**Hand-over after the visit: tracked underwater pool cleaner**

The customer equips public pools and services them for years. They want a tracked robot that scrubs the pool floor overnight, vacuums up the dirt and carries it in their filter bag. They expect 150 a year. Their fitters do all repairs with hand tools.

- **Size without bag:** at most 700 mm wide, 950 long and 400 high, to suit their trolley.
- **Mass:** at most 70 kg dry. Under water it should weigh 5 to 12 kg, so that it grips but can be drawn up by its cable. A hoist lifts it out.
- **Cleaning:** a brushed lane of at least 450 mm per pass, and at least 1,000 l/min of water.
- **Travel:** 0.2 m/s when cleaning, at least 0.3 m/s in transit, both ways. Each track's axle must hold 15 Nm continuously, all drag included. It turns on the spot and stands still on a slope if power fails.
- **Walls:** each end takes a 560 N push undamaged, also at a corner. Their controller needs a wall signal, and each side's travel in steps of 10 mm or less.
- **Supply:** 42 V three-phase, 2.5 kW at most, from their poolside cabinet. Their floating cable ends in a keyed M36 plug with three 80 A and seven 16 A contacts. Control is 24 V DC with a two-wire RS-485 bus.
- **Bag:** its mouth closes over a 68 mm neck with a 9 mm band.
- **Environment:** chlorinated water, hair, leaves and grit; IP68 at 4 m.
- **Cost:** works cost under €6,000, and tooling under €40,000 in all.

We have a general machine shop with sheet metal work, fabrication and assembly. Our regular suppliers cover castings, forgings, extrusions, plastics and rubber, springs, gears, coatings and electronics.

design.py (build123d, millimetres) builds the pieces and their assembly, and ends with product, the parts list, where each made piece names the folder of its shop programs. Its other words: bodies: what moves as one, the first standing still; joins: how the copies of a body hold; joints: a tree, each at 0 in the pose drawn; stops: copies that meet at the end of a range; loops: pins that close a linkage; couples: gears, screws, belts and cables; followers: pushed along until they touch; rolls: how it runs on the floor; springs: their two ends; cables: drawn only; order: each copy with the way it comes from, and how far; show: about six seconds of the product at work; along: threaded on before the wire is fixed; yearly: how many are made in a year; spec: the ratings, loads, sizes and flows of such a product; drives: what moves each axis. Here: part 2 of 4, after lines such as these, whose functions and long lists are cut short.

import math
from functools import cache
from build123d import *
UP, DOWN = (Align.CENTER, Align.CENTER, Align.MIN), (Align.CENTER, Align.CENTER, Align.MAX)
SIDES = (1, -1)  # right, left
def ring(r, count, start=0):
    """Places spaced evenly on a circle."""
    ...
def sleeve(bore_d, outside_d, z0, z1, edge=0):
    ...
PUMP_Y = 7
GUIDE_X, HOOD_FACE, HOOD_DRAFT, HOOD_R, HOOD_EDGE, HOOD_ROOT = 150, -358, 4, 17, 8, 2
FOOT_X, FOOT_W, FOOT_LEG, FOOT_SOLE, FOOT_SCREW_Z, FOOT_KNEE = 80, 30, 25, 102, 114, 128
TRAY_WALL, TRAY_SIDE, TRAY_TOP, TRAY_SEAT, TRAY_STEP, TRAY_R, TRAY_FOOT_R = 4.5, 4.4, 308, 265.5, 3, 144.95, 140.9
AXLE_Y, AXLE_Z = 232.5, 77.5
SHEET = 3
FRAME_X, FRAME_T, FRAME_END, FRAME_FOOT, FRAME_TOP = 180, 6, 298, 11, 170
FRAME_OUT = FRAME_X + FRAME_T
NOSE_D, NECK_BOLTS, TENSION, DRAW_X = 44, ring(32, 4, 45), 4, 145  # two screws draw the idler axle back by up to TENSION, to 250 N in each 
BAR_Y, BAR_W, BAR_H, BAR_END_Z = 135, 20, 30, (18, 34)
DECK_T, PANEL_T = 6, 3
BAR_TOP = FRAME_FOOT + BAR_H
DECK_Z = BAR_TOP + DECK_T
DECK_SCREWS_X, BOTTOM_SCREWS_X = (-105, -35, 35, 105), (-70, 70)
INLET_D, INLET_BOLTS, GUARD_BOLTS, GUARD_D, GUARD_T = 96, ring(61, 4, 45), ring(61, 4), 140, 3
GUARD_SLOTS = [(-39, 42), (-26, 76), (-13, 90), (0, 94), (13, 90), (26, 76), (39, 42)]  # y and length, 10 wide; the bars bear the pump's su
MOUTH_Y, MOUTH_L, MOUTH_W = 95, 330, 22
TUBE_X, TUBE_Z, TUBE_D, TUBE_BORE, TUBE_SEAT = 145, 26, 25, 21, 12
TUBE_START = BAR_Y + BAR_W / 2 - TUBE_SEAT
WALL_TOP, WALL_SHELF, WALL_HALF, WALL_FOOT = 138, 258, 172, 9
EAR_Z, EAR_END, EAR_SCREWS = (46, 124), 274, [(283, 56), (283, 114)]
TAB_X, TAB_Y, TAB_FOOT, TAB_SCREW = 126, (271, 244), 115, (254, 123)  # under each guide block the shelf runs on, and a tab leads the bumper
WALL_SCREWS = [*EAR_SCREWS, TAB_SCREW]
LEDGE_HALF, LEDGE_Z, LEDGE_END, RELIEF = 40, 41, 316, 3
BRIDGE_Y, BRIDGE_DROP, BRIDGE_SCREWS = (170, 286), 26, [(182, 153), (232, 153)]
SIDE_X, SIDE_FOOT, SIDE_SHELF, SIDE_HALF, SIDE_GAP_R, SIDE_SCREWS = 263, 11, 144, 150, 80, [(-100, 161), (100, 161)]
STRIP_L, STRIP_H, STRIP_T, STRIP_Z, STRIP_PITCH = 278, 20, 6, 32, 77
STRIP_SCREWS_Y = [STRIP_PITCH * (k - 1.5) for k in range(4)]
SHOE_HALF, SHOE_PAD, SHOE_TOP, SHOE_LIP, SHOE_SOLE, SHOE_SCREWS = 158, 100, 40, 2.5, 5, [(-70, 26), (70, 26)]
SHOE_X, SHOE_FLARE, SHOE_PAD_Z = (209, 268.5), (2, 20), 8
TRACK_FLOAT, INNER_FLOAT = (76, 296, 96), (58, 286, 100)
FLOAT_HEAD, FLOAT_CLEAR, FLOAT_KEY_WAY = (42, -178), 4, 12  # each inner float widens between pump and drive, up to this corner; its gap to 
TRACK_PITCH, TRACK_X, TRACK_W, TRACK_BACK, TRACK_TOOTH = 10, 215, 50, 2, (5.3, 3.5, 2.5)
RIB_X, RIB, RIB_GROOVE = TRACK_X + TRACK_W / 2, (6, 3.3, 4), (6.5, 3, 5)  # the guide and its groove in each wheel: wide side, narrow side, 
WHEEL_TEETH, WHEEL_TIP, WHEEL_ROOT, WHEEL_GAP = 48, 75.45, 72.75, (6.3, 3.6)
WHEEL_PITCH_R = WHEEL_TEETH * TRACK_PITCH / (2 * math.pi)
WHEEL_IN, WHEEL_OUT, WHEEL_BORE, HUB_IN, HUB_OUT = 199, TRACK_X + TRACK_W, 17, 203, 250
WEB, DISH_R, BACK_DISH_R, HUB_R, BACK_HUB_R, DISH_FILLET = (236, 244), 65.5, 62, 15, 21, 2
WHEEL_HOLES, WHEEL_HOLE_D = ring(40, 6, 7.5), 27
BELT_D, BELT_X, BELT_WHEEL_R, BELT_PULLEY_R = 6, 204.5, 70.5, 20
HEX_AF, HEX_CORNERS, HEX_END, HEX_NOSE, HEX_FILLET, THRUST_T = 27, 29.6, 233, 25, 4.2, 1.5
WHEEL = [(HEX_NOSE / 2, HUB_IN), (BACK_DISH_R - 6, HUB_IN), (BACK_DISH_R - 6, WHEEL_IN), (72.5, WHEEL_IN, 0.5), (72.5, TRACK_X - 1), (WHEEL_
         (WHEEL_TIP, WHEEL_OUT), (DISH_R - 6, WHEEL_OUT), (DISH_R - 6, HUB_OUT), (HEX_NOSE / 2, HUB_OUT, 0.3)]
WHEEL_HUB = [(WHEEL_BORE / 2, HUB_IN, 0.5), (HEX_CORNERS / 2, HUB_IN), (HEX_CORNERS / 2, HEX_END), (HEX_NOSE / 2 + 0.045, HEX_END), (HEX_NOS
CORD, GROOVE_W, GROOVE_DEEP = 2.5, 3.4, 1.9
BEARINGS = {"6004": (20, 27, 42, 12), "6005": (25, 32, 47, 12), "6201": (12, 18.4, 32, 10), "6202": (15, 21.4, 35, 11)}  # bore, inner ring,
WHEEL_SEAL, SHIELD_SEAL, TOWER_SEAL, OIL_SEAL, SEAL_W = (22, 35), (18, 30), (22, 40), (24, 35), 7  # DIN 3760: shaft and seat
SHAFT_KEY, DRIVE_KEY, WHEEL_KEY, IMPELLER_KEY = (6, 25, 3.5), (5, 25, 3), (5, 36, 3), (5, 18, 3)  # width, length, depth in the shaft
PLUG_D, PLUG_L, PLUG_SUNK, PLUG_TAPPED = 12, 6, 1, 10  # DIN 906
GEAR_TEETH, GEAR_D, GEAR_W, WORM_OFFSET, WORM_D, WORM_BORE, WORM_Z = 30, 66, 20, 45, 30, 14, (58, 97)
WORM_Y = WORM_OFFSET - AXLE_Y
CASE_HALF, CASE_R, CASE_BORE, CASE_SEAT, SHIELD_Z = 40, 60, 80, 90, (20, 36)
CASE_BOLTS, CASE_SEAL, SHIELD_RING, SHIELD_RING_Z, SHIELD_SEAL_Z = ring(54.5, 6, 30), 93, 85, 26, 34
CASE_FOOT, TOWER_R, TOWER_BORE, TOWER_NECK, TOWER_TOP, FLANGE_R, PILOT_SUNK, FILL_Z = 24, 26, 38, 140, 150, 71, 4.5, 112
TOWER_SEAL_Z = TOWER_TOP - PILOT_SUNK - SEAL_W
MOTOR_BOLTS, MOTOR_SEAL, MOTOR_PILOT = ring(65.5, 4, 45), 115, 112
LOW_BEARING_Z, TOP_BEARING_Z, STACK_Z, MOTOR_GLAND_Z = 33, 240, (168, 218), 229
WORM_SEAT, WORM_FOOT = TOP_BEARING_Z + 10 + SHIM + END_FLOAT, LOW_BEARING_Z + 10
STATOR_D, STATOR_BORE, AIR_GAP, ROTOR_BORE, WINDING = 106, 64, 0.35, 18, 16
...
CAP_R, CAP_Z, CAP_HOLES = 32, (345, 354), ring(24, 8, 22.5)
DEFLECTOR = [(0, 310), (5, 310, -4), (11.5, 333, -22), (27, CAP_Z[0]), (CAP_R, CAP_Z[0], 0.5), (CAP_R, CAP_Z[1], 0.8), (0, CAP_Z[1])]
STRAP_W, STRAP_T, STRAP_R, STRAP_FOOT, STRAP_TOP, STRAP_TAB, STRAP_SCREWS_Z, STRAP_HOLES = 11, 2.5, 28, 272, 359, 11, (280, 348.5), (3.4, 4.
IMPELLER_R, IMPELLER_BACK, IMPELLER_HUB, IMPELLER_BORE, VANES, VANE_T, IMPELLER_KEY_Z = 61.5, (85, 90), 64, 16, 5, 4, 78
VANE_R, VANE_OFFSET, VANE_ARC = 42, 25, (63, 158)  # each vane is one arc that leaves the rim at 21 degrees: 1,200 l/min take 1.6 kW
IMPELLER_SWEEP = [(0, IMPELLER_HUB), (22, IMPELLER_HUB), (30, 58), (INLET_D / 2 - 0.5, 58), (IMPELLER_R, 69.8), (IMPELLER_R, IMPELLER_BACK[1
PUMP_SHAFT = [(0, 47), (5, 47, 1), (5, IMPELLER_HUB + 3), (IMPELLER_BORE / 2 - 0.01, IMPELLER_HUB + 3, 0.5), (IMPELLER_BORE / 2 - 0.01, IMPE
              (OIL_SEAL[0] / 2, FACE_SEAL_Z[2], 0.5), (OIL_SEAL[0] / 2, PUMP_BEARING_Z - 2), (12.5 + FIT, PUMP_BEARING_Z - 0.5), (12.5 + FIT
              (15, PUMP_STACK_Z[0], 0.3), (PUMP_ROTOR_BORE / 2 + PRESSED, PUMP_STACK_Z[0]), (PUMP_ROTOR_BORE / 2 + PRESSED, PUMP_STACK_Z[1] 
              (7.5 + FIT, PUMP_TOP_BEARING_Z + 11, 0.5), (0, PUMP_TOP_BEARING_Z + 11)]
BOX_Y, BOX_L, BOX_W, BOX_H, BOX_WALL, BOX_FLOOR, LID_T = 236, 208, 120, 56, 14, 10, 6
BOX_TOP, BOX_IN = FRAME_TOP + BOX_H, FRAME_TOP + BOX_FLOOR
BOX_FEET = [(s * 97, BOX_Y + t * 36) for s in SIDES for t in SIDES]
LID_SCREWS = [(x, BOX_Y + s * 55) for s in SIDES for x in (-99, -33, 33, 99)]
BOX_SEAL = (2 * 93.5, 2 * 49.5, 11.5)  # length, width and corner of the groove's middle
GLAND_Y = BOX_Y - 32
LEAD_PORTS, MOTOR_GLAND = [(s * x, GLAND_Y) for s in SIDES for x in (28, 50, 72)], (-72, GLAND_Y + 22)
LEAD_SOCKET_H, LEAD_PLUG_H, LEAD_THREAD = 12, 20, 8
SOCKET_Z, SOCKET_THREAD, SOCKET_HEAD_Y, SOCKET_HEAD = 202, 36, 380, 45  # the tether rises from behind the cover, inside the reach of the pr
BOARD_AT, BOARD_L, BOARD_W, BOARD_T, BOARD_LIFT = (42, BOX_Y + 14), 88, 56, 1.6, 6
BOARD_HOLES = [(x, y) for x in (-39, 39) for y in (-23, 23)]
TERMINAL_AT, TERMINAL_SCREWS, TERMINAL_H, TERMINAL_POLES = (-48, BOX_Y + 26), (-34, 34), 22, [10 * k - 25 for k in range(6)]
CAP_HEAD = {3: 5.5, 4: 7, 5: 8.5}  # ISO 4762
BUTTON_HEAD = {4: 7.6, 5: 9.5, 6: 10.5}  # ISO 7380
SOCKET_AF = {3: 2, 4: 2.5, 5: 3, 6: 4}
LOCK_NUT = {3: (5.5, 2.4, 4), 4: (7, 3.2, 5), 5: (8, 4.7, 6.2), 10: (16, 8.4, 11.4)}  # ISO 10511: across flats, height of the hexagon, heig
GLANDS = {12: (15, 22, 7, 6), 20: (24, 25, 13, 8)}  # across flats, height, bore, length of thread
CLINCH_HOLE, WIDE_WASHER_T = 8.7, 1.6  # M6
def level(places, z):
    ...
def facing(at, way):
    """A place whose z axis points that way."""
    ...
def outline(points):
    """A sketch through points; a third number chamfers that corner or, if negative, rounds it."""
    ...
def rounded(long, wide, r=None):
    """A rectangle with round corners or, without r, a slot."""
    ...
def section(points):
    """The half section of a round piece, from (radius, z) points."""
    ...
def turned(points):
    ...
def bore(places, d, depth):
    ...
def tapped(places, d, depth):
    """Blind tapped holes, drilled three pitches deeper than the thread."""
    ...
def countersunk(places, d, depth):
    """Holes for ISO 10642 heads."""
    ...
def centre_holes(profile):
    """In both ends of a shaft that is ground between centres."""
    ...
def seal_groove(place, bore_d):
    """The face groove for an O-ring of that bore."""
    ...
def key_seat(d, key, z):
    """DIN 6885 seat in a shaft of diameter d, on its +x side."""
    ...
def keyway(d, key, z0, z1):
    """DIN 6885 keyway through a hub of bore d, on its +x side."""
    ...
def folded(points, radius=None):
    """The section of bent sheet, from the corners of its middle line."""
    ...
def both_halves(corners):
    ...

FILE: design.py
@cache
def make_suction_bar():
    with BuildPart() as p:
        with Locations((0, 0, FRAME_FOOT)):
            Box(2 * FRAME_X, BAR_W, BAR_H, align=UP)
        mouths = [facing((s * TUBE_X, -BAR_W / 2, TUBE_Z), "-Y") for s in SIDES]
        bore(mouths, TUBE_D + 0.2, TUBE_SEAT)
        bore(mouths, TUBE_BORE, BAR_W)
        tapped([facing((s * FRAME_X, 0, z), (s, 0, 0)) for s in SIDES for z in BAR_END_Z], 5, 12)
        tapped([(x, 0, BAR_TOP) for x in DECK_SCREWS_X], 5, 12)
        tapped([facing((x, 0, FRAME_FOOT), "-Z") for x in BOTTOM_SCREWS_X], 5, 12)
    return p.part


@cache
def make_deck():
    with BuildPart() as p:
        with BuildSketch():
            RectangleRounded(2 * FRAME_X - 1, 2 * BAR_Y + BAR_W, 3)
            with Locations(*[(x, s * BAR_Y) for s in SIDES for x in DECK_SCREWS_X]):
                Circle(2.75, mode=Mode.SUBTRACT)
            with Locations((0, PUMP_Y)):
                Circle(INLET_D / 2 + 4.2, mode=Mode.SUBTRACT)
                with Locations(*INLET_BOLTS, *GUARD_BOLTS):
                    Circle(2.75, mode=Mode.SUBTRACT)
        extrude(amount=DECK_T)
    return p.part


@cache
def make_impeller_guard():
    with BuildPart() as p:
        with BuildSketch():
            Circle(GUARD_D / 2)
            for y, long in GUARD_SLOTS:
                with Locations((0, y)):
                    SlotOverall(long, 10, mode=Mode.SUBTRACT)
            with Locations(*GUARD_BOLTS):
                Circle(2.75, mode=Mode.SUBTRACT)
            with Locations(*INLET_BOLTS):  # it comes off over the screws that hold the pump
                Circle(5.5, mode=Mode.SUBTRACT)
        extrude(amount=GUARD_T)
    return p.part


@cache
def make_bottom_panel():
    with BuildPart() as p:
        with BuildSketch():
            RectangleRounded(2 * FRAME_OUT, 2 * BAR_Y + BAR_W, 5)
            with Locations((0, MOUTH_Y), (0, -MOUTH_Y)):
                SlotOverall(MOUTH_L, MOUTH_W, mode=Mode.SUBTRACT)
            with Locations(*[(x, s * BAR_Y) for s in SIDES for x in BOTTOM_SCREWS_X]):
                Circle(2.75, mode=Mode.SUBTRACT)
        extrude(amount=PANEL_T)
    return p.part


@cache
def make_suction_tube():
    return turned(sleeve(TUBE_BORE, TUBE_D, 0, FRAME_END - TUBE_START))


def on_wall(x, z, out=0):
    """A pair of places on the front wall's outside."""
    return [facing((s * x, -FRAME_END - out, z), "-Y") for s in SIDES]


@cache
def make_end_wall():
    """Drawn as the front one: a shelf for the bumper, an ear and a tab for each frame plate, a ledge for the stop screw."""
    mid, half = -FRAME_END + SHEET / 2, SHEET / 2
    with BuildPart() as p:
        extrude(Plane.YZ * folded([(mid, WALL_FOOT), (mid, WALL_TOP - half), (-WALL_SHELF, WALL_TOP - half)]), WALL_HALF, both=True)
        ears = folded([(half - FRAME_X, -EAR_END), (half - FRAME_X, mid), (FRAME_X - half, mid), (FRAME_X - half, -EAR_END)])
        extrude(Plane.XY.offset(EAR_Z[0]) * ears, EAR_Z[1] - EAR_Z[0], dir=(0, 0, 1))
        for s in SIDES:
            tab = folded([(s * TAB_X, WALL_TOP - half), (s * (FRAME_X - half), WALL_TOP - half), (s * (FRAME_X - half), TAB_FOOT)])
            extrude(Plane.XZ.offset(TAB_Y[0]) * tab, TAB_Y[0] - TAB_Y[1], dir=(0, 1, 0))
        with Locations((0, mid, LEDGE_Z + 2 * SHEET)):
            Box(2 * (LEDGE_HALF + RELIEF), SHEET, 50, align=DOWN, mode=Mode.SUBTRACT)
        extrude(Plane.YZ * folded([(mid, LEDGE_Z + 10), (mid, LEDGE_Z - half), (-LEDGE_END, LEDGE_Z - half)]), LEDGE_HALF, both=True)
        bore(on_wall(TUBE_X, TUBE_Z), TUBE_D + 0.5, SHEET)
        bore([facing((s * FRAME_X, -y, z), (s, 0, 0)) for s in SIDES for y, z in WALL_SCREWS], 5.5, SHEET)
        bore(level(SHELF_SCREWS, WALL_TOP), 4.5, SHEET)
        bore(on_wall(FOOT_X, FOOT_SCREW_Z), CLINCH_HOLE, SHEET)
        bore(on_wall(DRAW_X, AXLE_Z), 6.6, SHEET)
    return p.part


@cache
def make_bridge():
    x, z = FRAME_X - SHEET / 2, FRAME_TOP - SHEET / 2
    with BuildPart() as p:
        extrude(Plane.XZ.offset(-BRIDGE_Y[1]) * folded([(-x, FRAME_TOP - BRIDGE_DROP), (-x, z), (x, z), (x, FRAME_TOP - BRIDGE_DROP)]), BRIDGE_Y[1] - BRIDGE_Y[0], dir=(0, -1, 0))
        bore([facing((s * FRAME_X, y, z), (s, 0, 0)) for s in SIDES for y, z in BRIDGE_SCREWS], 5.5, SHEET)
        bore(level(BOX_FEET, FRAME_TOP), 5.5, SHEET)
        extrude(Plane.XY.offset(FRAME_TOP) * gland_window(), -SHEET, mode=Mode.SUBTRACT)
    return p.part


def gland_window():
    return Pos(0, GLAND_Y + 10) * rounded(170, 54, 8)


def side_face():
    """The side plate's face between the wheels: x is the robot's y, y its z."""
    with BuildSketch() as s:
        with Locations((0, SIDE_FOOT)):
            Rectangle(2 * (AXLE_Y - 56), SIDE_SHELF - 2 * SHEET - 2 - SIDE_FOOT, align=(Align.CENTER, Align.MIN))
        with Locations((-AXLE_Y, AXLE_Z), (AXLE_Y, AXLE_Z)):
            Circle(SIDE_GAP_R, mode=Mode.SUBTRACT)
        with Locations(*[(y, STRIP_Z) for y in STRIP_SCREWS_Y]):
            Circle(2.25, mode=Mode.SUBTRACT)
    return s.sketch


@cache
def make_side_plate():
    half = SHEET / 2
    with BuildPart() as p:
        extrude(Plane.YZ.offset(SIDE_X) * side_face(), SHEET, dir=(1, 0, 0))
        step = [(SIDE_X + half, SIDE_SHELF - 12), (SIDE_X + half, SIDE_SHELF - half), (FRAME_OUT + half, SIDE_SHELF - half), (FRAME_OUT + half, FRAME_TOP - 1)]
        extrude(Plane.XZ * folded(step), SIDE_HALF, both=True)
        bore([facing((FRAME_OUT + SHEET, y, z), "+X") for y, z in SIDE_SCREWS], 5.5, SHEET)
    return p.part


@cache
def make_wear_strip():
    with BuildPart() as p:
        with BuildSketch():
            RectangleRounded(STRIP_L, STRIP_H, 2)
        extrude(amount=STRIP_T)
        chamfer(p.edges().group_by(Axis.Z)[-1], 0.8)
        countersunk([(y, 0, STRIP_T) for y in STRIP_SCREWS_Y], 4, STRIP_T)
    return p.part


def shoe_plan():
    half = [(FRAME_OUT, SHOE_PAD, -3), (SHOE_X[0], SHOE_PAD, -9), (SHOE_X[0], SHOE_HALF, -2), (SHOE_X[1], SHOE_HALF, -2)]
    return outline(half + [(x, -y, r) for x, y, r in half[::-1]])


def shoe_way():
    """The way for the track, flared at both ends."""
    (flare, run), half = SHOE_FLARE, TRACK_W / 2 + 0.5
    side = [(half + flare, -SHOE_HALF - 12), (half + flare, -SHOE_HALF), (half, run - SHOE_HALF), (half, SHOE_HALF - run), (half + flare, SHOE_HALF), (half + flare, SHOE_HALF + 12)]
    return Pos(RIB_X, 0) * outline(both_halves(side))


@cache
def make_track_shoe():
    """The lower run of the track slides under it."""
    with BuildPart() as p:
        extrude(Plane.XY.offset(SHOE_LIP) * shoe_plan(), SHOE_TOP - SHOE_LIP, dir=(0, 0, 1))
        with Locations((SIDE_X, 0, SIDE_FOOT - 0.3)):
            Box(10, 400, 40, align=(Align.MIN, Align.CENTER, Align.MIN), mode=Mode.SUBTRACT)
        with Locations((SHOE_X[0], 0, SHOE_PAD_Z)):
            Box(30, 400, 10, align=(Align.MAX, Align.CENTER, Align.MAX), mode=Mode.SUBTRACT)
        extrude(shoe_way(), SHOE_SOLE, dir=(0, 0, 1), mode=Mode.SUBTRACT)
        with Locations((RIB_X, 0, TRACK_BACK + RIB[2] + 1)):
            Box(RIB[0] + 2, 400, 5, align=DOWN, mode=Mode.SUBTRACT)
        tapped([facing((SIDE_X, y, STRIP_Z), "+X") for y in STRIP_SCREWS_Y], 4, 18)
        tapped([facing((FRAME_OUT, y, z), "-X") for y, z in SHOE_SCREWS], 5, 21)
    return p.part


@cache
def make_track_float():
    with BuildPart() as p:
        Box(*TRACK_FLOAT, align=UP)
    return p.part


@cache
def make_inner_float():
    """Drawn as the right one; the left one is turned over."""
    (wide, long, high), (x, y) = INNER_FLOAT, FLOAT_HEAD
    with BuildPart() as p:
        with BuildSketch():
            add(outline([(x, y), (FRAME_X, y), (FRAME_X, long / 2), (FRAME_X - wide, long / 2), (FRAME_X - wide, PUMP_Y), (x, PUMP_Y)]))
            with Locations((0, PUMP_Y)):
                Circle(PUMP_R + FLOAT_CLEAR, mode=Mode.SUBTRACT)
            with Locations((0, WORM_Y)):
                Circle(FLANGE_R + FLOAT_CLEAR, mode=Mode.SUBTRACT)
        extrude(amount=high)
        bore([(DECK_SCREWS_X[-1], -BAR_Y, high)], FLOAT_KEY_WAY, high)
    return p.part


def round_groove(r, z):
    """The groove for a round belt whose middle runs at radius r."""
    revolve(Plane.XZ * Pos(r + 5, z) * rounded(10 + BELT_D, BELT_D), Axis.Z, mode=Mode.SUBTRACT)


def vee(r, z, size):
    """The section of the track's guide, or of its groove, inward from radius r."""
    wide, narrow, high = size
    return [(r - high, z - narrow / 2), (r, z - wide / 2), (r + 0.3, z - wide / 2), (r + 0.3, z + wide / 2), (r, z + wide / 2), (r - high, z + narrow / 2)]


def hex_socket():
    return outline([(x, y, -HEX_FILLET) for x, y in ring((HEX_AF + 0.1) / math.sqrt(3), 6)])


@cache
def make_wheel():
    with BuildPart() as p:
        revolve(section(WHEEL), Axis.Z)
        round_groove(BELT_WHEEL_R, BELT_X)
        revolve(section(vee(WHEEL_TIP, RIB_X, RIB_GROOVE)), Axis.Z, mode=Mode.SUBTRACT)
        revolve(section([(HUB_R, WHEEL_OUT), (HUB_R, WEB[1], -DISH_FILLET), (DISH_R, WEB[1], -DISH_FILLET), (DISH_R, WHEEL_OUT)]), Axis.Z, mode=Mode.SUBTRACT)
        revolve(section([(BACK_HUB_R, WHEEL_IN), (BACK_DISH_R, WHEEL_IN), (BACK_DISH_R, WEB[0], -DISH_FILLET), (BACK_HUB_R, WEB[0], -DISH_FILLET)]), Axis.Z, mode=Mode.SUBTRACT)
        top, floor = WHEEL_GAP[0] / 2, WHEEL_GAP[1] / 2
        with BuildSketch(Plane.XY.offset(TRACK_X - 1)):
            with PolarLocations(0, WHEEL_TEETH):
                add(outline([(WHEEL_ROOT, -floor, -0.9), (WHEEL_TIP, -top), (WHEEL_TIP + 1, -top), (WHEEL_TIP + 1, top), (WHEEL_TIP, top), (WHEEL_ROOT, floor, -0.9)]))
        extrude(amount=TRACK_W + 1, mode=Mode.SUBTRACT)
        bore(level(WHEEL_HOLES, WEB[1]), WHEEL_HOLE_D, WEB[1] - WEB[0])
        extrude(Plane.XY.offset(HUB_IN) * hex_socket(), HEX_END - HUB_IN, dir=(0, 0, 1), mode=Mode.SUBTRACT)
    return p.part


@cache
def make_idler_bush():
    with BuildPart() as p:
        revolve(section(WHEEL_HUB), Axis.Z)
        hexagon(HEX_AF, HUB_IN, HUB_OUT, Mode.INTERSECT)
    return p.part


@cache
def make_drive_hub():
    with BuildPart() as p:
        add(make_idler_bush())
        keyway(WHEEL_BORE, WHEEL_KEY, HUB_IN, HUB_OUT)
    return p.part


@cache
def make_track():
    """Drawn flat: x is the robot's y, y its z from the axles."""
    inside, straight, wrap = AXLE_Z - TRACK_BACK, 2 * AXLE_Y, math.pi * WHEEL_PITCH_R
    root, tip, high = TRACK_TOOTH
    places = []
    for k in range(round(2 * (straight + wrap) / TRACK_PITCH)):
        lap, run = divmod(k * TRACK_PITCH, straight + wrap)
        places.append(Rot(0, 0, 180 * lap) * Pos(min(run, straight) - AXLE_Y, 0) * Rot(0, 0, math.degrees(max(run - straight, 0) / WHEEL_PITCH_R)))
    with BuildPart() as p:
        with BuildSketch():
            SlotCenterToCenter(straight, 2 * AXLE_Z)
            SlotCenterToCenter(straight, 2 * inside, mode=Mode.SUBTRACT)
            with Locations(*places):
                add(outline([(-root / 2 - 0.1, -inside - 0.3), (root / 2 + 0.1, -inside - 0.3), (tip / 2, high - inside), (-tip / 2, high - inside)]))
        extrude(amount=TRACK_W)
        for turn in (Rot(0, 0, 0), Rot(0, 0, 180)):
            rib = turn * Pos(AXLE_Y, 0) * Rot(0, 0, -90) * section(vee(inside, RIB_X - TRACK_X, RIB))
            revolve(rib, Axis(turn * Pos(AXLE_Y, 0)), 180)
            extrude(rib, straight, dir=-Plane(turn).x_dir)
    return p.part


def barrel():
    return [(0, -CASE_HALF), (CASE_R - 1, -CASE_HALF), (CASE_R + 0.4, 0), (CASE_R - 1, CASE_HALF), (0, CASE_HALF)]


def case_sides(z):
    return [Plane(origin=(s * z, 0, AXLE_Z), x_dir=(0, 0, 1), z_dir=(s, 0, 0)).location for s in SIDES]


def case_web():
    """It fills the wedge between the barrel and the motor's flange."""
    with BuildPart() as p:
        with Locations((0, WORM_OFFSET, TOWER_NECK - 12)):
            Cylinder(FLANGE_R - 5, 15, align=UP)
        Box(2 * CASE_HALF - 10, 60, 400, mode=Mode.INTERSECT)
    return p.part


def case_plugs():
    """The filler, at the grease's level, and the drain."""
    return [facing((0, WORM_OFFSET + TOWER_R, FILL_Z), "+Y"), facing((0, 0, AXLE_Z - CASE_R - 0.4), "-Z")]


@cache
def make_gear_case():
    """Its origin lies on the floor under the drive axle."""
    with BuildPart() as p:
        revolve(case_sides(0)[0] * section(barrel()), Axis(case_sides(0)[0]))
        revolve(Pos(0, WORM_OFFSET) * section(TOWER), Axis((0, WORM_OFFSET, 0), (0, 0, 1)))
        add(case_web())
        bore(case_sides(CASE_HALF)[:1], CASE_BORE, 2 * CASE_HALF)
        bore(case_sides(CASE_HALF), CASE_SEAT, CASE_HALF - SHIELD_Z[0])
        for side in case_sides(CASE_HALF):
            with Locations(side):
                Cone(CASE_SEAT / 2, CASE_SEAT / 2 + 0.5, 0.5, align=DOWN, mode=Mode.SUBTRACT)
            seal_groove(side, CASE_SEAL)
            tapped([side * Pos(x, y) for x, y in CASE_BOLTS], 5, 10)
        top = Pos(0, WORM_OFFSET, TOWER_TOP)
        bore([top], MOTOR_PILOT, PILOT_SUNK)
        bore([top], TOWER_SEAL[1], TOWER_TOP - TOWER_SEAL_Z)
        bore([top], TOWER_BORE, TOWER_TOP - WORM_FOOT)
        bore([top], BEARINGS["6201"][2], TOWER_TOP - LOW_BEARING_Z)
        bore([top], 25, TOWER_TOP - LOW_BEARING_Z + 2)
        seal_groove(top, MOTOR_SEAL)
        bore([top * Pos(x, y) for x, y in MOTOR_BOLTS], 5, 11)
        bore(case_plugs(), PLUG_D, PLUG_TAPPED)
        bore(case_plugs()[1:], PLUG_D - 1.5, CASE_R - CASE_BORE / 2 + 2)
    return p.part


@cache
def make_motor_housing():
    with BuildPart() as p:
        revolve(section(MOTOR_HOUSING), Axis.Z)
        bore(level(MOTOR_BOLTS, TOWER_TOP + 8), 5.5, 8)
        bore([facing((MOTOR_GLAND_R + 5, 0, MOTOR_GLAND_Z), "+X")], 20, 5)
        bore([facing((MOTOR_GLAND_R, 0, MOTOR_GLAND_Z), "+X")], 12, 9)
    return p.part


@cache
def make_worm_shaft():
    with BuildPart() as p:
        revolve(section(WORM_SHAFT), Axis.Z)
        centre_holes(WORM_SHAFT)
        key_seat(WORM_BORE, DRIVE_KEY, AXLE_Z)
    return p.part


@cache
def make_worm():
    """Its thread is drawn as the pitch cylinder"""
    (z0, z1), r = WORM_Z, WORM_D / 2
    with BuildPart() as p:
        revolve(section([(WORM_BORE / 2, WORM_FOOT), (9.2, WORM_FOOT), (9.2, WORM_FOOT + 1), (12, WORM_FOOT + 1, 0.5), (12, z0), (r, z0, 1), (r, z1, 1), (WORM_BORE / 2, z1, 0.5)]), Axis.Z)
        keyway(WORM_BORE, DRIVE_KEY, WORM_FOOT, z1)
    return p.part


@cache
def make_worm_wheel():
    """Its throat wraps the worm; the teeth are left out"""
    end = SHIELD_Z[0]
    half = [(GEAR_D / 2, GEAR_W / 2), (18, GEAR_W / 2), (18, end - 1, 0.5), (13.4, end - 1), (13.4, end), (10, end, 0.5)]
    with BuildPart() as p:
        revolve(section([(r, -z, *c) for r, z, *c in half[::-1]] + half), Axis.Z)
        Torus(WORM_OFFSET, WORM_D / 2 + 0.1, mode=Mode.SUBTRACT)
        keyway(20, SHAFT_KEY, -end, end)
    return p.part


@cache
def make_cross_shaft():
    with BuildPart() as p:
        revolve(section(CROSS_SHAFT), Axis.Z)
        centre_holes(CROSS_SHAFT)
        key_seat(20, SHAFT_KEY, 0)
        for side in SIDES:
            key_seat(CLUTCH_IN, DRIVE_KEY, side * CROSS_KEY_Z)
    return p.part


@cache
def make_bearing_shield():
    with BuildPart() as p:
        revolve(section(SHIELD), Axis.Z)
        revolve(section(sleeve(2 * SHIELD_GROOVE_R, CASE_SEAT, SHIELD_RING_Z - GROOVE_W / 2, SHIELD_RING_Z + GROOVE_W / 2)), Axis.Z, mode=Mode.SUBTRACT)
    return p.part


@cache
def make_hub_housing():
    with BuildPart() as p:
        revolve(section(HUB_HOUSING), Axis.Z)
        bore(level(CASE_BOLTS, CASE_HALF + 8), 5.5, 8)
        tapped(level(NECK_BOLTS, FRAME_X), 5, 12)
        bore([facing((HUB_PORT_R + 5, 0, z), "+X") for z in HUB_PORTS_Z], 20, 5)
        bore([facing((HUB_PORT_R, 0, z), "+X") for z in HUB_PORTS_Z], 12, HUB_PORT_R - PULSE_R)
        tapped([facing(at, "-Z") for at in level(FIELD_BOLTS, CLUTCH_Z[2])], 4, 14)
    return p.part


@cache
def make_wheel_shaft():
    with BuildPart() as p:
        revolve(section(WHEEL_SHAFT), Axis.Z)
        centre_holes(WHEEL_SHAFT)
        key_seat(CLUTCH_OUT, SHAFT_KEY, ARMATURE_KEY_Z)
        key_seat(WHEEL_BORE, WHEEL_KEY, WHEEL_KEY_Z)
    return p.part


def gear_outline(module, teeth):
    """Involute teeth, with a gap on +x."""
    pitch_r, press = module * teeth / 2, math.radians(20)
    base, involute = pitch_r * math.cos(press), lambda a: math.tan(a) - a
    half_gap = lambda r: math.pi / (2 * teeth) - involute(press) + involute(math.acos(min(base / r, 1)))
    polar = lambda r, a: (r * math.cos(a), r * math.sin(a))
    radii = [pitch_r - 0.95 * module, pitch_r, pitch_r + module]
    root, step = pitch_r - 1.25 * module, 2 * math.pi / teeth
    with BuildSketch() as s:
        with BuildLine():
            for a in (k * step for k in range(teeth)):
                ThreePointArc(polar(radii[0], a - half_gap(radii[0])), polar(root, a), polar(radii[0], a + half_gap(radii[0])))
                ThreePointArc(*[polar(r, a + half_gap(r)) for r in radii])
                ThreePointArc(*[polar(radii[2], b) for b in (a + half_gap(radii[2]), a + step / 2, a + step - half_gap(radii[2]))])
                ThreePointArc(*[polar(r, a + step - half_gap(r)) for r in radii[::-1]])
        make_face()
    return s.sketch


@cache
def make_pulse_wheel():
    with BuildPart() as p:
        extrude(Plane.XY.offset(PULSE_Z[0]) * gear_outline(PULSE_MODULE, PULSE_TEETH), PULSE_W, dir=(0, 0, 1))
        bore([(0, 0, PULSE_Z[1])], 24, PULSE_W)
        revolve(section([(min(r, 14), *rest) for r, *rest in PULSE_WHEEL[:2] + PULSE_WHEEL[4:]]), Axis.Z)
    return p.part


@cache
def make_idler_axle():
    with BuildPart() as p:
        revolve(section(IDLER_AXLE), Axis.Z)
        bore([facing((0, 10, s * DRAW_X), "+Y") for s in SIDES], 6, 20)
    return p.part


@cache
def make_idler_hub():
    with BuildPart() as p:
        revolve(section(IDLER_HUB), Axis.Z)
        bore(level(NECK_BOLTS, FRAME_X), 5, 12)
        bore([facing((18, 0, IDLER_SET_Z), "+X")], 6, 10)
    return p.part


@cache
def make_brush_arm():
    slope = math.acos((ARM_R - ARM_TIP_R) / ARM_L)
    big, small = Vector(math.cos(slope), math.sin(slope)) * ARM_R, Vector(ARM_L + ARM_TIP_R * math.cos(slope), ARM_TIP_R * math.sin(slope))
    with BuildPart() as p:
        with BuildSketch():
            with BuildLine():
                ThreePointArc(big, (-ARM_R, 0), (big.X, -big.Y))
                Line((big.X, -big.Y), (small.X, -small.Y))
                ThreePointArc((small.X, -small.Y), (ARM_L + ARM_TIP_R, 0), small)
                Line(small, big)
            make_face()
        extrude(amount=ARM_T)
        for x, d in ((0, ARM_SEATS[0]), (TIE_AT, 6.6), (ARM_L, ARM_SEATS[1])):
            bore([(x, 0, ARM_T)], d, ARM_T)
        bore(level(NECK_BOLTS, ARM_T), 6.6, ARM_T)  # with the arm level, a key reaches the neck's screws through wheel and arm
        bore([(GAP_AT, s * GAP_SCREW_Y, ARM_T) for s in SIDES], 5.5, ARM_T)
    return p.part


@cache
def make_arm_bush():
    return turned(ARM_BUSH)


@cache
def make_brush_bush():
    return turned(BRUSH_BUSH)


@cache
def make_gap_brush():
    """Drawn about a point on the arm's middle line, with the robot's x as its z; half a turn makes it fit the other hand. The bristles are PA."""
    (wide, top, thick), (narrow, back, sole, long), middle = GAP_LEG, GAP_FOOT, ARM_X + ARM_T / 2
    with BuildPart() as p:
        with Locations((0, top, ARM_X)):
            Box(wide, top + sole, thick, align=(Align.CENTER, Align.MAX, Align.MAX))
        with Locations((0, -back, middle)):
            Box(narrow, sole - back, long, align=(Align.CENTER, Align.MAX, Align.CENTER))
        with Locations(*[facing((GAP_ROW * (-1) ** k, 1 - sole, middle + GAP_PITCH * (k - (GAP_TUFTS - 1) / 2)), "-Y") for k in range(GAP_TUFTS)]):
            Cylinder(GAP_TUFT_D / 2, GAP_TIP - sole + 1, align=UP)
        tapped([(0, s * GAP_SCREW_Y, ARM_X) for s in SIDES], 5, 11)
    return p.part


@cache
def make_tie_bar():
    with BuildPart() as p:
        Box(2 * ARM_X, TIE_W, TIE_W)
        tapped([facing((s * ARM_X, 0, 0), (s, 0, 0)) for s in SIDES], 6, 16)
        bore([(0, 0, TIE_W / 2)], 6, TIE_W)
    return p.part


@cache
def make_brush_shaft():
    with BuildPart() as p:
        revolve(section(BRUSH_SHAFT), Axis.Z)
        for z0, z1 in FLATS:
            with Locations((BRUSH_FLAT, 0, z0)):
                Box(3, BRUSH_SHAFT_D, z1 - z0, align=(Align.MIN, Align.CENTER, Align.MIN), mode=Mode.SUBTRACT)
        tapped([(0, 0, BRUSH_END)], 5, 13)
    return p.part


@cache
def make_brush_pilot():
    return turned(PILOT)

@cache
def make_brush_collar():
    with BuildPart() as p:
        revolve(section(COLLAR), Axis.Z)
        bore([facing((CORE_R, 0, COLLAR_W / 2), "+X")], 5, CORE_R - 5)
    return p.part


@cache
def make_brush_pulley():
    with BuildPart() as p:
        revolve(section(PULLEY), Axis.Z)
        round_groove(BELT_PULLEY_R, BELT_X)
        bore([facing((PULLEY_R, 0, BELT_X), "+X")], 5, PULLEY_R - 5)
    return p.part


def flat_bore():
    with BuildSketch() as s:
        Circle(BRUSH_SHAFT_D / 2 + 0.05)
        with Locations((BRUSH_FLAT + 0.05, 0)):
            Rectangle(4, 20, align=(Align.MIN, Align.CENTER), mode=Mode.SUBTRACT)
    return s.sketch


@cache
def make_brush_segment():
    half = [(CORE_R - 0.15, SEGMENT_W / 2), (16, SEGMENT_W / 2), (15.6, 2), (11.4, 2), (11, SEGMENT_W / 2), (0, SEGMENT_W / 2)]
    with BuildPart() as p:
        revolve(section([(r, -z) for r, z in half[::-1]] + [(CORE_R, 0)] + half), Axis.Z)
        with PolarLocations(CORE_R - 1, BRISTLES):
            Cone(BRISTLE_D[0] / 2, BRISTLE_D[1] / 2, BRUSH_R - CORE_R + 0.95, rotation=(0, 90, 0), align=UP)
        extrude(flat_bore(), SEGMENT_W, both=True, mode=Mode.SUBTRACT)
    return p.part


@cache
def make_brush_nose():
    lean = math.atan2(SPLAY_R - CORE_R, SPLAY_OUT - NOSE_RIM)
    with BuildPart() as p:
        with PolarLocations(0, SPLAY_COUNT):
            with Locations(Pos(CORE_R, 0, NOSE_RIM) * Rot(0, math.degrees(lean), 0) * Pos(0, 0, -7)):
                Cylinder(BRISTLE_D[1] / 2 + 0.15, 60, align=UP)
        with Locations((0, 0, 0)):
            Cylinder(BRUSH_R + 5, SPLAY_OUT, align=UP, mode=Mode.INTERSECT)
        revolve(section([(0, 0), (CORE_R - 0.15, 0), (CORE_R, NOSE_RIM), (10.5, NOSE_L), (9.2, NOSE_L), (9.1, NOSE_L - DISC_T), (0, NOSE_L - DISC_T)]), Axis.Z)
        revolve(section([(11, 0), (15.2, 0), (14.9, 3.6, -1), (11.3, 6.2, -0.8)]), Axis.Z, mode=Mode.SUBTRACT)
        extrude(flat_bore(), NOSE_L, mode=Mode.SUBTRACT)
    return p.part


@cache
def make_nose_disc():
    with BuildPart() as p:
        revolve(section(NOSE_DISC), Axis.Z)
        countersunk([(0, 0, DISC_T)], 5, DISC_T)
    return p.part


@cache
def make_round_belt():
    slope = math.acos((BELT_WHEEL_R - BELT_PULLEY_R) / ARM_L)
    way = Vector(math.cos(slope), math.sin(slope))
    big, small = way * BELT_WHEEL_R, Vector(ARM_L, 0) + way * BELT_PULLEY_R
    with BuildPart() as p:
        with BuildLine() as path:
            Line(small, big)
            ThreePointArc(big, (-BELT_WHEEL_R, 0), (big.X, -big.Y))
            Line((big.X, -big.Y), (small.X, -small.Y))
            ThreePointArc((small.X, -small.Y), (ARM_L + BELT_PULLEY_R, 0), small)
        with BuildSketch(Plane(origin=path.wire() @ 0, z_dir=path.wire() % 0)):
            Circle(BELT_D / 2 - 0.05)
        sweep(path=path.wire())
    return p.part


@cache
def make_bumper_bar():
    inside = BUMPER_H - 2 * BUMPER_WALL
    with BuildPart() as p:
        with BuildSketch(Plane.YZ):
            with Locations((BUMPER_Y - BUMPER_W / 2, BUMPER_Z)):
                Rectangle(BUMPER_W, BUMPER_H)
                Rectangle(BUMPER_W - 2 * BUMPER_WALL, inside, mode=Mode.SUBTRACT)
        extrude(amount=BUMPER_HALF, both=True)
        with BuildSketch(Plane.XZ.offset(-BUMPER_FRONT)):
            with Locations(*[(s * (BUMPER_FACE + 25), BUMPER_Z) for s in SIDES]):
                RectangleRounded(50, inside, 3)
        extrude(amount=-BUMPER_WALL, mode=Mode.SUBTRACT)
        bore([(s * ROLLER_AT[0], ROLLER_AT[1], WALL_TOP + BUMPER_H) for s in SIDES], 5.2, BUMPER_H)
        bore([facing((s * GUIDE_X, PIVOT_Y, WALL_TOP), "-Z") for s in SIDES], 5.2, BUMPER_WALL)
    return p.part


@cache
def make_buffer_strip():
    with BuildPart() as p:
        extrude(Plane.YZ * outline(BUFFER), BUMPER_FACE, both=True)
    return p.part


@cache
def make_guide_roller():
    return turned(ROLLER)


@cache
def make_roller_sleeve():
    return turned(ROLLER_SLEEVE)


def pivot_hole(slot):
    d = PIVOT_D + PIVOT_PLAY
    with BuildSketch() as s:
        with Locations((0, PIVOT_Y)):
            SlotCenterToCenter(slot, d) if slot else Circle(d / 2)
    return s.sketch


def bracket_plan(end):
    return outline(both_halves([(BRACKET_W / 2, BRACKET_TOE), (BRACKET_W / 2, PIVOT_Y), (BRACKET_BACK_W / 2, BUMPER_Y - BRACKET_T), (BRACKET_BACK_W / 2, end)]))


def bracket(slot):
    """Its bend lies clear of the bar's corner."""
    y, z = ROD_START + BRACKET_T / 2, WALL_TOP - BRACKET_T / 2
    with BuildPart() as p:
        extrude(Plane.YZ * folded([(BRACKET_TOE, z), (y, z), (y, ROD_Z + 10)], BRACKET_T), BRACKET_BACK_W / 2, both=True)
        extrude(Plane.XY.offset(WALL_TOP) * bracket_plan(ROD_FACE), BUMPER_H, both=True, mode=Mode.INTERSECT)
        extrude(Plane.XY.offset(WALL_TOP) * pivot_hole(slot), -BRACKET_T, mode=Mode.SUBTRACT)
        bore([facing((0, ROD_START, ROD_Z), "-Y")], 5.5, BRACKET_T)
    return p.part


@cache
def make_bumper_bracket():
    return bracket(0)


@cache
def make_slotted_bracket():
    return bracket(PIVOT_SLOT)


@cache
def make_pivot_sleeve():
    return turned(PIVOT)


@cache
def make_nut_plate():
    with BuildPart() as p:
        extrude(Pos(0, PIVOT_Y) * rounded(*NUT_PLATE[:2], 2), NUT_PLATE[2])
        bore([(0, PIVOT_Y, NUT_PLATE[2])], 5, NUT_PLATE[2])
    return p.part


@cache
def make_guide_rod():
    with BuildPart() as p:
        revolve(section(ROD), Axis.Z)
        tapped([facing((0, 0, 0), "-Z"), (0, 0, ROD_L)], 5, 12)
    return p.part


@cache
def make_guide_block():
    long = BLOCK_Y[1] - BLOCK_Y[0]
    with BuildPart() as p:
        with Locations((0, BLOCK_Y[0], WALL_TOP)):
            Box(BLOCK_W, long, BUMPER_H, align=(Align.CENTER, Align.MIN, Align.MIN))
        bore([facing((0, BLOCK_Y[0], ROD_Z), "-Y")], GUIDE_BORE, long)
        bore(level(BLOCK_SCREWS, WALL_TOP + BUMPER_H), 4.5, BUMPER_H)
        bore(level(BLOCK_SCREWS, WALL_TOP + BUMPER_H), 8, 5)
    return p.part


@cache
def make_bumper_spring():
    return turned(sleeve(SPRING_D - 2 * SPRING_WIRE, SPRING_D, 0, SPRING_L))


@cache
def make_pump_bowl():
    with BuildPart() as p:
        revolve(section(BOWL), Axis.Z)
        tapped([facing(at, "-Z") for at in level(INLET_BOLTS + GUARD_BOLTS, DECK_Z)], 5, 12)
        tapped(level(PUMP_BOLTS, BOWL_TOP), 5, 8)
    return p.part


def passages():
    """Four curved ways for the water; the arm on +y carries the cable, that on -y the oil way."""
    with BuildSketch() as s:
        for k in range(4):
            SlotArc(Edge.make_circle(PASSAGE_R, start_angle=45 + 90 * k - PASSAGE_ARC / 2, end_angle=45 + 90 * k + PASSAGE_ARC / 2), PASSAGE_W)
    return s.sketch


def cup():
    """The room for the motor's leads."""
    with BuildSketch() as s:
        SlotArc(Edge.make_circle(sum(CUP_R) / 2, start_angle=90 - CUP_ARC / 2, end_angle=90 + CUP_ARC / 2), CUP_R[1] - CUP_R[0])
    return s.sketch


def oil_port():
    return facing((0, -PUMP_R, PUMP_GLAND_Z), "-Y")


@cache
def make_diffuser():
    with BuildPart() as p:
        revolve(section(DIFFUSER), Axis.Z)
        extrude(Plane.XY.offset(CUP_FLOOR) * cup(), DIFFUSER_TOP - CUP_FLOOR, dir=(0, 0, 1), mode=Mode.SUBTRACT)
        revolve(section(sleeve(2 * CUP_R[0] - 2, POT_PILOT, DIFFUSER_TOP - PILOT_SUNK, DIFFUSER_TOP)), Axis.Z, mode=Mode.SUBTRACT)
        extrude(Plane.XY.offset(BOWL_TOP) * passages(), DIFFUSER_TOP - BOWL_TOP, dir=(0, 0, 1), mode=Mode.SUBTRACT)
        seal_groove(Pos(0, 0, DIFFUSER_TOP), POT_SEAL)
        tapped(level(POT_BOLTS, DIFFUSER_TOP), 5, 10)
        bore(level(PUMP_BOLTS, DIFFUSER_TOP), 5.5, DIFFUSER_TOP - BOWL_TOP)
        port = facing((0, PUMP_GLAND_R, PUMP_GLAND_Z), "+Y")
        bore([port * Pos(0, 0, 3)], 28, 3)
        bore([port], 20, 10)
        bore([port], 18.5, 14)
        bore([port], CABLE_WAY, PUMP_GLAND_R - CUP_R[1] + 3)
        bore([oil_port()], PLUG_D, PLUG_TAPPED)
        bore([oil_port()], PLUG_D - 1.5, PLUG_TAPPED + 4.5)
        bore([oil_port()], OIL_WAY, PUMP_R - OIL_R + 2)
        tapped([facing(at, "-Z") for at in level(SEAL_COVER_BOLTS, OIL_Z[0])], 4, 12)
    return p.part


@cache
def make_seal_cover():
    with BuildPart() as p:
        revolve(section(SEAL_COVER), Axis.Z)
        seal_groove(Pos(0, 0, OIL_Z[0]), SEAL_COVER_RING)
        countersunk([facing(at, "-Z") for at in level(SEAL_COVER_BOLTS, BOWL_TOP)], 4, OIL_Z[0] - BOWL_TOP)
    return p.part


@cache
def make_motor_pot():
    with BuildPart() as p:
        revolve(section(PUMP_POT), Axis.Z)
        bore(level(POT_BOLTS, DIFFUSER_TOP + 8), 5.5, 8)
    return p.part


@cache
def make_pump_casing():
    with BuildPart() as p:
        revolve(section(PUMP_CASING), Axis.Z)
        bore(level(PUMP_BOLTS, DIFFUSER_TOP + 8), 5.5, 8)
        bore(level(OUTLET_BOLTS, TRAY_SEAT), 5, 13)
    return p.part


@cache
def make_pump_shaft():
    with BuildPart() as p:
        revolve(section(PUMP_SHAFT), Axis.Z)
        centre_holes(PUMP_SHAFT)
        key_seat(IMPELLER_BORE, IMPELLER_KEY, IMPELLER_KEY_Z)
    return p.part


@cache
def impeller_casting():
    vane = Edge.make_circle(VANE_R, Plane((VANE_OFFSET, 0, 0)), *VANE_ARC)
    with BuildPart() as p:
        with BuildSketch(Plane.XY.offset(55)):
            with PolarLocations(0, VANES):
                SlotArc(vane, VANE_T)
        extrude(amount=IMPELLER_BACK[0] - 54)
        revolve(section(IMPELLER_SWEEP), Axis.Z, mode=Mode.INTERSECT)
        revolve(section([(0, IMPELLER_HUB), (13, IMPELLER_HUB), (15, IMPELLER_BACK[0], -2), (IMPELLER_R, IMPELLER_BACK[0]), (IMPELLER_R, IMPELLER_BACK[1]), (0, IMPELLER_BACK[1])]), Axis.Z)
        plate = p.faces().filter_by(Plane.XY).filter_by_position(Axis.Z, IMPELLER_BACK[0], IMPELLER_BACK[0])[0]
        fillet([edge for wire in plate.inner_wires() if len(wire.edges()) > 1 for edge in wire.edges()], 1)
    return p.part


@cache
def make_impeller():
    with BuildPart() as p:
        add(impeller_casting())
        bore([(0, 0, IMPELLER_BACK[1])], IMPELLER_BORE, 30)
        keyway(IMPELLER_BORE, IMPELLER_KEY, IMPELLER_HUB, IMPELLER_BACK[1])
    return p.part


@cache
def make_outlet_pipe():
    with BuildPart() as p:
        revolve(section(OUTLET), Axis.Z)
        countersunk(level(OUTLET_BOLTS, OUTLET_FOOT + OUTLET_FLANGE), 5, OUTLET_FLANGE)
        countersunk([facing((0, s * 34, STRAP_SCREWS_Z[0]), (0, s, 0)) for s in SIDES], 3, 5)
    return p.part


@cache
def make_deflector():
    with BuildPart() as p:
        revolve(section(DEFLECTOR), Axis.Z)
        with BuildSketch(Plane.XY.offset(CAP_Z[0] - 2)):
            with Locations(*[(0, s * (STRAP_R + 4)) for s in SIDES]):
                RectangleRounded(STRAP_W + 4.4, 8, 2.1)
        extrude(amount=12, mode=Mode.SUBTRACT)
        bore(level(CAP_HOLES, CAP_Z[1]), 6, 5)
        tapped([facing((0, s * STRAP_R, STRAP_SCREWS_Z[1]), (0, s, 0)) for s in SIDES], 4, 11)
    return p.part


@cache
def make_deflector_strap():
    y, z = STRAP_R + STRAP_T / 2, STRAP_TOP - STRAP_T / 2
    with BuildPart() as p:
        extrude(Plane.YZ * folded([(y, STRAP_FOOT), (y, z), (y - STRAP_TAB, z)], STRAP_T), STRAP_W / 2, both=True)
        for z, d in zip(STRAP_SCREWS_Z, STRAP_HOLES):
            bore([facing((0, STRAP_R + STRAP_T, z), "+Y")], d, STRAP_T)
    return p.part


def box_plan(inset=0, corner=6):
    return Pos(0, BOX_Y) * rounded(BOX_L - 2 * inset, BOX_W - 2 * inset, corner)


def box_seal_line(out=0):
    long, wide, corner = BOX_SEAL
    return Pos(0, BOX_Y) * rounded(long + 2 * out, wide + 2 * out, corner + out)


@cache
def make_junction_box():
    top = Plane.XY.offset(BOX_TOP)
    with BuildPart() as p:
        extrude(top * box_plan(), -BOX_H)
        extrude(top * box_plan(BOX_WALL, 9), BOX_FLOOR - BOX_H, mode=Mode.SUBTRACT)
        extrude(top * (box_seal_line(GROOVE_W / 2) - box_seal_line(-GROOVE_W / 2)), -GROOVE_DEEP, mode=Mode.SUBTRACT)
        tapped(level(LID_SCREWS, BOX_TOP), 4, 11)
        tapped([facing(at, "-Z") for at in level(BOX_FEET, FRAME_TOP)], 5, 10)
        bore(level([*LEAD_PORTS, MOTOR_GLAND], BOX_IN), 12, BOX_FLOOR)
        bore([(0, GLAND_Y, BOX_IN)], 20, BOX_FLOOR)
        tapped(level(box_studs(), BOX_IN), 3, 6)
        bore([facing((0, BOX_Y + BOX_W / 2, SOCKET_Z), "+Y")], SOCKET_THREAD, BOX_WALL)
    return p.part


def box_studs():
    """Where the board and the terminal block are screwed to the floor."""
    return [(BOARD_AT[0] + x, BOARD_AT[1] + y) for x, y in BOARD_HOLES] + [(TERMINAL_AT[0] + x, TERMINAL_AT[1]) for x in TERMINAL_SCREWS]


@cache
def make_box_lid():
    with BuildPart() as p:
        extrude(box_plan(), LID_T)
        bore(level(LID_SCREWS, LID_T), 4.5, LID_T)
    return p.part


@cache
def make_slave_board():
    with BuildPart() as p:
        with BuildSketch():
            RectangleRounded(BOARD_L, BOARD_W, 3)
        extrude(amount=BOARD_T)
        bore(level(BOARD_HOLES, BOARD_T), 3.2, BOARD_T)
    return p.part


def hexagon(af, z0, z1, mode=Mode.ADD):
    extrude(Plane.XY.offset(z0) * outline(ring(af / math.sqrt(3), 6)), z1 - z0, dir=(0, 0, 1), mode=mode)


@cache
def make_screw(kind, d, long):
    """A socket screw: cap, button, countersunk, or set (no head)."""
    r, shank = d / 2, [(0, -long), (d / 2, -long, 0.1 * d)]
    top = {"cap": d, "button": 0.55 * d}.get(kind, 0)
    if kind == "cap":
        head = [(r, 0), (CAP_HEAD[d] / 2, 0), (CAP_HEAD[d] / 2, top, 0.08 * d)]
    elif kind == "button":
        head = [(r, 0), (BUTTON_HEAD[d] / 2, 0), (BUTTON_HEAD[d] / 2, 0.3 * top, -0.1 * d), (0.45 * d, top)]
    else:
        head = [(r, -0.62 * d), (1.12 * d, 0)] if kind == "countersunk" else [(r, 0)]
    with BuildPart() as p:
        revolve(section(shank + head + [(0, top)]), Axis.Z)
        hexagon(r if kind == "set" else 0.8 * d if kind == "cap" else SOCKET_AF[d], top - 0.45 * d, top, Mode.SUBTRACT)
    return p.part


@cache
def make_draw_screw():
    with BuildPart() as p:
        revolve(section([(0, -80), (3, -80, 0.6), (3, 0), (0, 0)]), Axis.Z)
        hexagon(10, 0, 4)
    return p.part


@cache
def make_plug():
    with BuildPart() as p:
        revolve(section([(0, -PLUG_L), (PLUG_D / 2, -PLUG_L, 0.8), (PLUG_D / 2, 0), (0, 0)]), Axis.Z)
        hexagon(6, -4, 0, Mode.SUBTRACT)
    return p.part


@cache
def make_clinch_nut():
    return turned([(3, -0.9), (CLINCH_HOLE / 2, -0.9), (CLINCH_HOLE / 2, 0), (5.5, 0), (5.5, 4), (3, 4)])


@cache
def make_thin_nut():
    with BuildPart() as p:
        hexagon(10, 0, 3.2)
        bore([(0, 0, 3.2)], 6, 3.2)
    return p.part


@cache
def make_lock_nut(d):
    af, body, high = LOCK_NUT[d]
    with BuildPart() as p:
        hexagon(af, 0, body)
        revolve(section([(0, body), (0.47 * af, body), (0.47 * af, high, 0.07 * af), (0, high)]), Axis.Z)
        bore([(0, 0, high)], d, high)
    return p.part


@cache
def make_ring(bore_d, outside_d, wide):
    """A washer or a spacer."""
    return turned(sleeve(bore_d, outside_d, 0, wide))


@cache
def make_bearing(name, outer):
    bore_d, inner_d, outside_d, wide = BEARINGS[name]
    return turned(sleeve(inner_d + 0.4, outside_d, 0, wide, 0.3) if outer else sleeve(bore_d, inner_d, 0, wide, 0.3))


@cache
def make_o_ring(bore_d):
    with BuildPart() as p:
        Torus((bore_d + CORD) / 2, CORD / 2)
    return p.part


@cache
def make_lid_seal():
    line = box_seal_line().wire()
    with BuildPart() as p:
        with BuildSketch(Plane(origin=line @ 0, z_dir=line % 0)):
            Circle(CORD / 2)
        sweep(path=line)
    return p.part


@cache
def make_key(key):
    wide, long, _ = key
    with BuildPart() as p:
        with BuildSketch(Plane.YZ):
            SlotOverall(long, wide, rotation=90)
        extrude(amount=wide)
    return p.part


@cache
def make_circlip():
    with BuildPart() as p:
        revolve(section(sleeve(41, 2 * CLIP_GROOVE_R, 0, 1.75)), Axis.Z)
        Box(30, 9, 4, align=(Align.MIN, Align.CENTER, Align.CENTER), mode=Mode.SUBTRACT)
    return p.part


@cache
def make_lip_seal(size):
    """Its open side, at +z, faces the liquid."""
    r, out = (d / 2 for d in size)
    return turned([(r - 0.2, 5.5), (r + 0.6, 1.2), (r + 1.5, 0), (out, 0, 0.5), (out, SEAL_W), (out - 1.7, SEAL_W), (out - 1.7, 2), (r + 2.6, 2), (r + 2.2, 6.5), (r + 0.8, 6.5)])


@cache
def make_v_ring():
    return turned([(10.6, 1.8), (12, 1.8), (16.5, -0.4), (17, 0.2), (13.4, 2.6), (14.5, 3), (14.5, 6), (10.6, 6)])


@cache
def make_gland(size):
    af, high, way, long = GLANDS[size]
    with BuildPart() as p:
        revolve(section([(way / 2, -long), (size / 2, -long), (size / 2, 7), (0.55 * af, 7), (0.55 * af, 0.75 * high, -3), (size / 2, high), (way / 2, high)]), Axis.Z)
        hexagon(af, 0, 3.5)
        bore([(0, 0, high)], way, high)
    return p.part


@cache
def make_lead_socket():
    top = LEAD_SOCKET_H
    with BuildPart() as p:
        revolve(section([(0, -LEAD_THREAD), (6, -LEAD_THREAD), (6, 0), (7.4, 0), (7.4, top, 0.3), (6, top), (6, top - LEAD_THREAD), (0, top - LEAD_THREAD)]), Axis.Z)
        hexagon(15, 0, 3.5)
    return p.part


@cache
def make_lead_plug():
    return turned([(0, -LEAD_THREAD), (6, -LEAD_THREAD, 0.5), (6, 0), (7.2, 0), (7.2, 8, 0.5), (5.5, 8), (4, LEAD_PLUG_H), (0, LEAD_PLUG_H)])


def stator(outside_d, bore_d, stack, winding, slots):
    z0, z1 = stack
    with BuildPart() as p:
        revolve(section(sleeve(bore_d, outside_d, z0, z1)), Axis.Z)
        with BuildSketch(Plane.XY.offset(z0)):
            with PolarLocations(bore_d / 2, slots):
                Rectangle(2, 2)
        extrude(amount=z1 - z0, mode=Mode.SUBTRACT)
        for foot, head in ((z0, z0 - winding), (z1, z1 + winding)):
            revolve(section([(bore_d / 2 + 2, foot), (outside_d / 2 - 5, foot), (outside_d / 2 - 5, head, -5), (bore_d / 2 + 2, head, -5)]), Axis.Z)
    return p.part


def rotor(stator_bore, bore_d, stack):
    (z0, z1), r = stack, stator_bore / 2 - AIR_GAP
    return turned([(bore_d / 2, z0), (r - 9, z0), (r - 9, z0 - 7), (r - 1, z0 - 7), (r, z0), (r, z1), (r - 1, z1 + 7), (r - 9, z1 + 7), (r - 9, z1), (bore_d / 2, z1)])


@cache
def make_drive_stator():
    return stator(STATOR_D, STATOR_BORE, STACK_Z, WINDING, 24)


@cache
def make_drive_rotor():
    return rotor(STATOR_BORE, ROTOR_BORE, STACK_Z)


@cache
def make_pump_stator():
    return stator(PUMP_STATOR_D, PUMP_STATOR_BORE, PUMP_STACK_Z, PUMP_WINDING, 24)


@cache
def make_pump_rotor():
    return rotor(PUMP_STATOR_BORE, PUMP_ROTOR_BORE, PUMP_STACK_Z)


@cache
def make_clutch_field():
    """The unit's case, with coil, springs and brake ring; it holds both hubs, so that its maker sets the teeth's gaps."""
    (start, step, end), (small, big), z = CLUTCH_Z, CLUTCH_D, CLUTCH_TEETH_Z
    with BuildPart() as p:
        revolve(section([(15.1, start), (small / 2, start, 0.5), (small / 2, step), (big / 2, step, 0.5), (big / 2, end, 0.5), (15.1, end), (15.1, z + 6.6), (24.5, z + 6.6), (24.5, z - 6.6), (15.1, z - 6.6)]), Axis.Z)
        bore(level(FIELD_BOLTS, end), 4.5, end - step)
    return p.part


def clutch_hub(bore_d, key, end):
    """It slides on its key; its face teeth are drawn in mesh."""
    way, (inner, outer) = math.copysign(1, end - CLUTCH_TEETH_Z), CLUTCH_TEETH_R
    face, back, flank = CLUTCH_TEETH_Z + way * (CLUTCH_MESH / 2 + 0.2), CLUTCH_TEETH_Z + way * 6.5, math.tan(math.pi / 2 / CLUTCH_TEETH)
    with BuildPart() as p:
        revolve(section([(bore_d / 2, end, 0.5), (15, end), (15, back), (outer, back), (outer, face), (bore_d / 2, face)]), Axis.Z)
        with BuildSketch(Plane.XY.offset(face)):
            with PolarLocations(0, CLUTCH_TEETH, way * 90 / CLUTCH_TEETH):
                add(outline([(r, s * (r * flank - 0.03)) for r, s in ((inner, -1), (outer - 0.2, -1), (outer - 0.2, 1), (inner, 1))]))
        extrude(amount=-way * (CLUTCH_MESH + 0.2))
        keyway(bore_d, key, *sorted((end, face)))
    return p.part


@cache
def make_clutch_rotor():
    return clutch_hub(CLUTCH_IN, DRIVE_KEY, CLUTCH_Z[0] - 1)


@cache
def make_clutch_armature():
    return clutch_hub(CLUTCH_OUT, SHAFT_KEY, CLUTCH_Z[2] + 1)


@cache
def make_pulse_sensor():
    with BuildPart() as p:
        revolve(section([(0, -SENSOR_L), (6, -SENSOR_L), (6, 22, 1), (0, 22)]), Axis.Z)
        hexagon(17, 0, 4)
    return p.part


@cache
def make_seal_seat():
    return turned(sleeve(21, 30, FACE_SEAL_Z[0] + 2, FACE_SEAL_Z[1], 0.3))


@cache
def make_seat_cup():
    """Rubber round the seat, squeezed in a bore of 35."""
    z0, z1, _ = FACE_SEAL_Z
    return turned([(11.5, z0), (17.8, z0), (17.8, z1 - 1), (14.95, z1 - 1), (14.95, z0 + 2), (11.5, z0 + 2)])


@cache
def make_seal_head():
    _, z1, z2 = FACE_SEAL_Z
    return turned([(10.8, z1), (13.5, z1), (13.5, z1 + 2), (16, z1 + 2), (16, z1 + 5), (14.5, z1 + 5), (14.5, z2 - 3), (16, z2 - 3), (16, z2), (9.35, z2), (9.35, z2 - 6), (10.8, z2 - 6)])


@cache
def make_wall_switch():
    with BuildPart() as p:
        with Locations((0, SWITCH_Y[0], WALL_TOP)):
            Box(SWITCH_W, SWITCH_Y[1] - SWITCH_Y[0], 20, align=(Align.CENTER, Align.MIN, Align.MIN))
        fillet(p.edges().filter_by(Axis.Z), 3)
        bore([facing((0, SWITCH_Y[0], ROD_Z), "-Y")], 8.1, 20 + BUMPER_TRAVEL + 2)
        bore(level(SWITCH_SCREWS, WALL_TOP + 20), 4.5, 20)
    return p.part


@cache
def make_switch_plunger():
    long = SWITCH_Y[0] + 20 - BUMPER_Y
    return turned([(0, 0), (4, 0, -1.5), (4, long), (0, long)])


@cache
def make_tether_socket():
    """Its neck passes the cover, and its head looks up; the elbow turns in the nut until that is tight."""
    back, top, contacts = BOX_Y + BOX_W / 2, SOCKET_Z + SOCKET_HEAD, SOCKET_Z + SOCKET_HEAD - 18
    with BuildPart() as p:
        with Locations((0, SOCKET_HEAD_Y, SOCKET_Z - 20)):
            Cylinder(20, SOCKET_HEAD + 20, align=UP)
        fillet(p.edges().sort_by(Axis.Z)[0], 8)
        with BuildSketch(Plane.XZ.offset(-back)):
            with Locations((0, SOCKET_Z)):
                RegularPolygon(41 / 2, 6, major_radius=False)
        extrude(amount=-8)
        with Locations(facing((0, back, SOCKET_Z), "+Y")):
            Cylinder(SOCKET_THREAD / 2, BOX_WALL, align=DOWN)
            Cylinder(15, SOCKET_HEAD_Y - back, align=UP)
        bore([(0, SOCKET_HEAD_Y, top)], 34, top - contacts)
        with Locations((0, SOCKET_HEAD_Y, contacts)):
            with Locations((16.5, 0)):
                Box(3, 3, top - contacts, align=UP)
            with Locations(*ring(5.5, 3)):
                Cylinder(2.5, 12, align=UP)
            with Locations(*ring(12.5, 7, 180)):
                Cylinder(1, 12, align=UP)
    return p.part


@cache
def make_terminal_block():
    with BuildPart() as p:
        Box(76, 26, 5, align=UP)
        Box(60, 26, TERMINAL_H, align=UP)
        bore([(x, y, TERMINAL_H) for x in TERMINAL_POLES for y in (-6, 6)], 5, 4)
        bore([(x, 0, 5) for x in TERMINAL_SCREWS], 3.4, 5)
    return p.part


# ---- Places
ENDS = (-1, 1)  # front, rear
CORNERS = [(end, side) for end in ENDS for side in SIDES]  # front right, front left, rear right, rear left
TURNS = [Rot(0, 0, 0), Rot(0, 0, 180)]  # front and rear, or right and left
PUMP = Pos(0, PUMP_Y)
WORM = Pos(0, WORM_Y)


def axle(end, side, z=0):
    return Plane(origin=(0, end * AXLE_Y, AXLE_Z), x_dir=(0, 0, 1), z_dir=(side, 0, 0)).location * Pos(0, 0, z)


def arm_way(end, across=0):
    a = math.radians(REAR_LIFT * (end > 0) - ARM_DROP + across)
    return Vector(0, end * math.cos(a), math.sin(a))


def arm(end, side, along=0, z=0):
    return Plane(origin=(0, end * AXLE_Y, AXLE_Z), x_dir=arm_way(end), z_dir=(side, 0, 0)).location * Pos(along, 0, z)
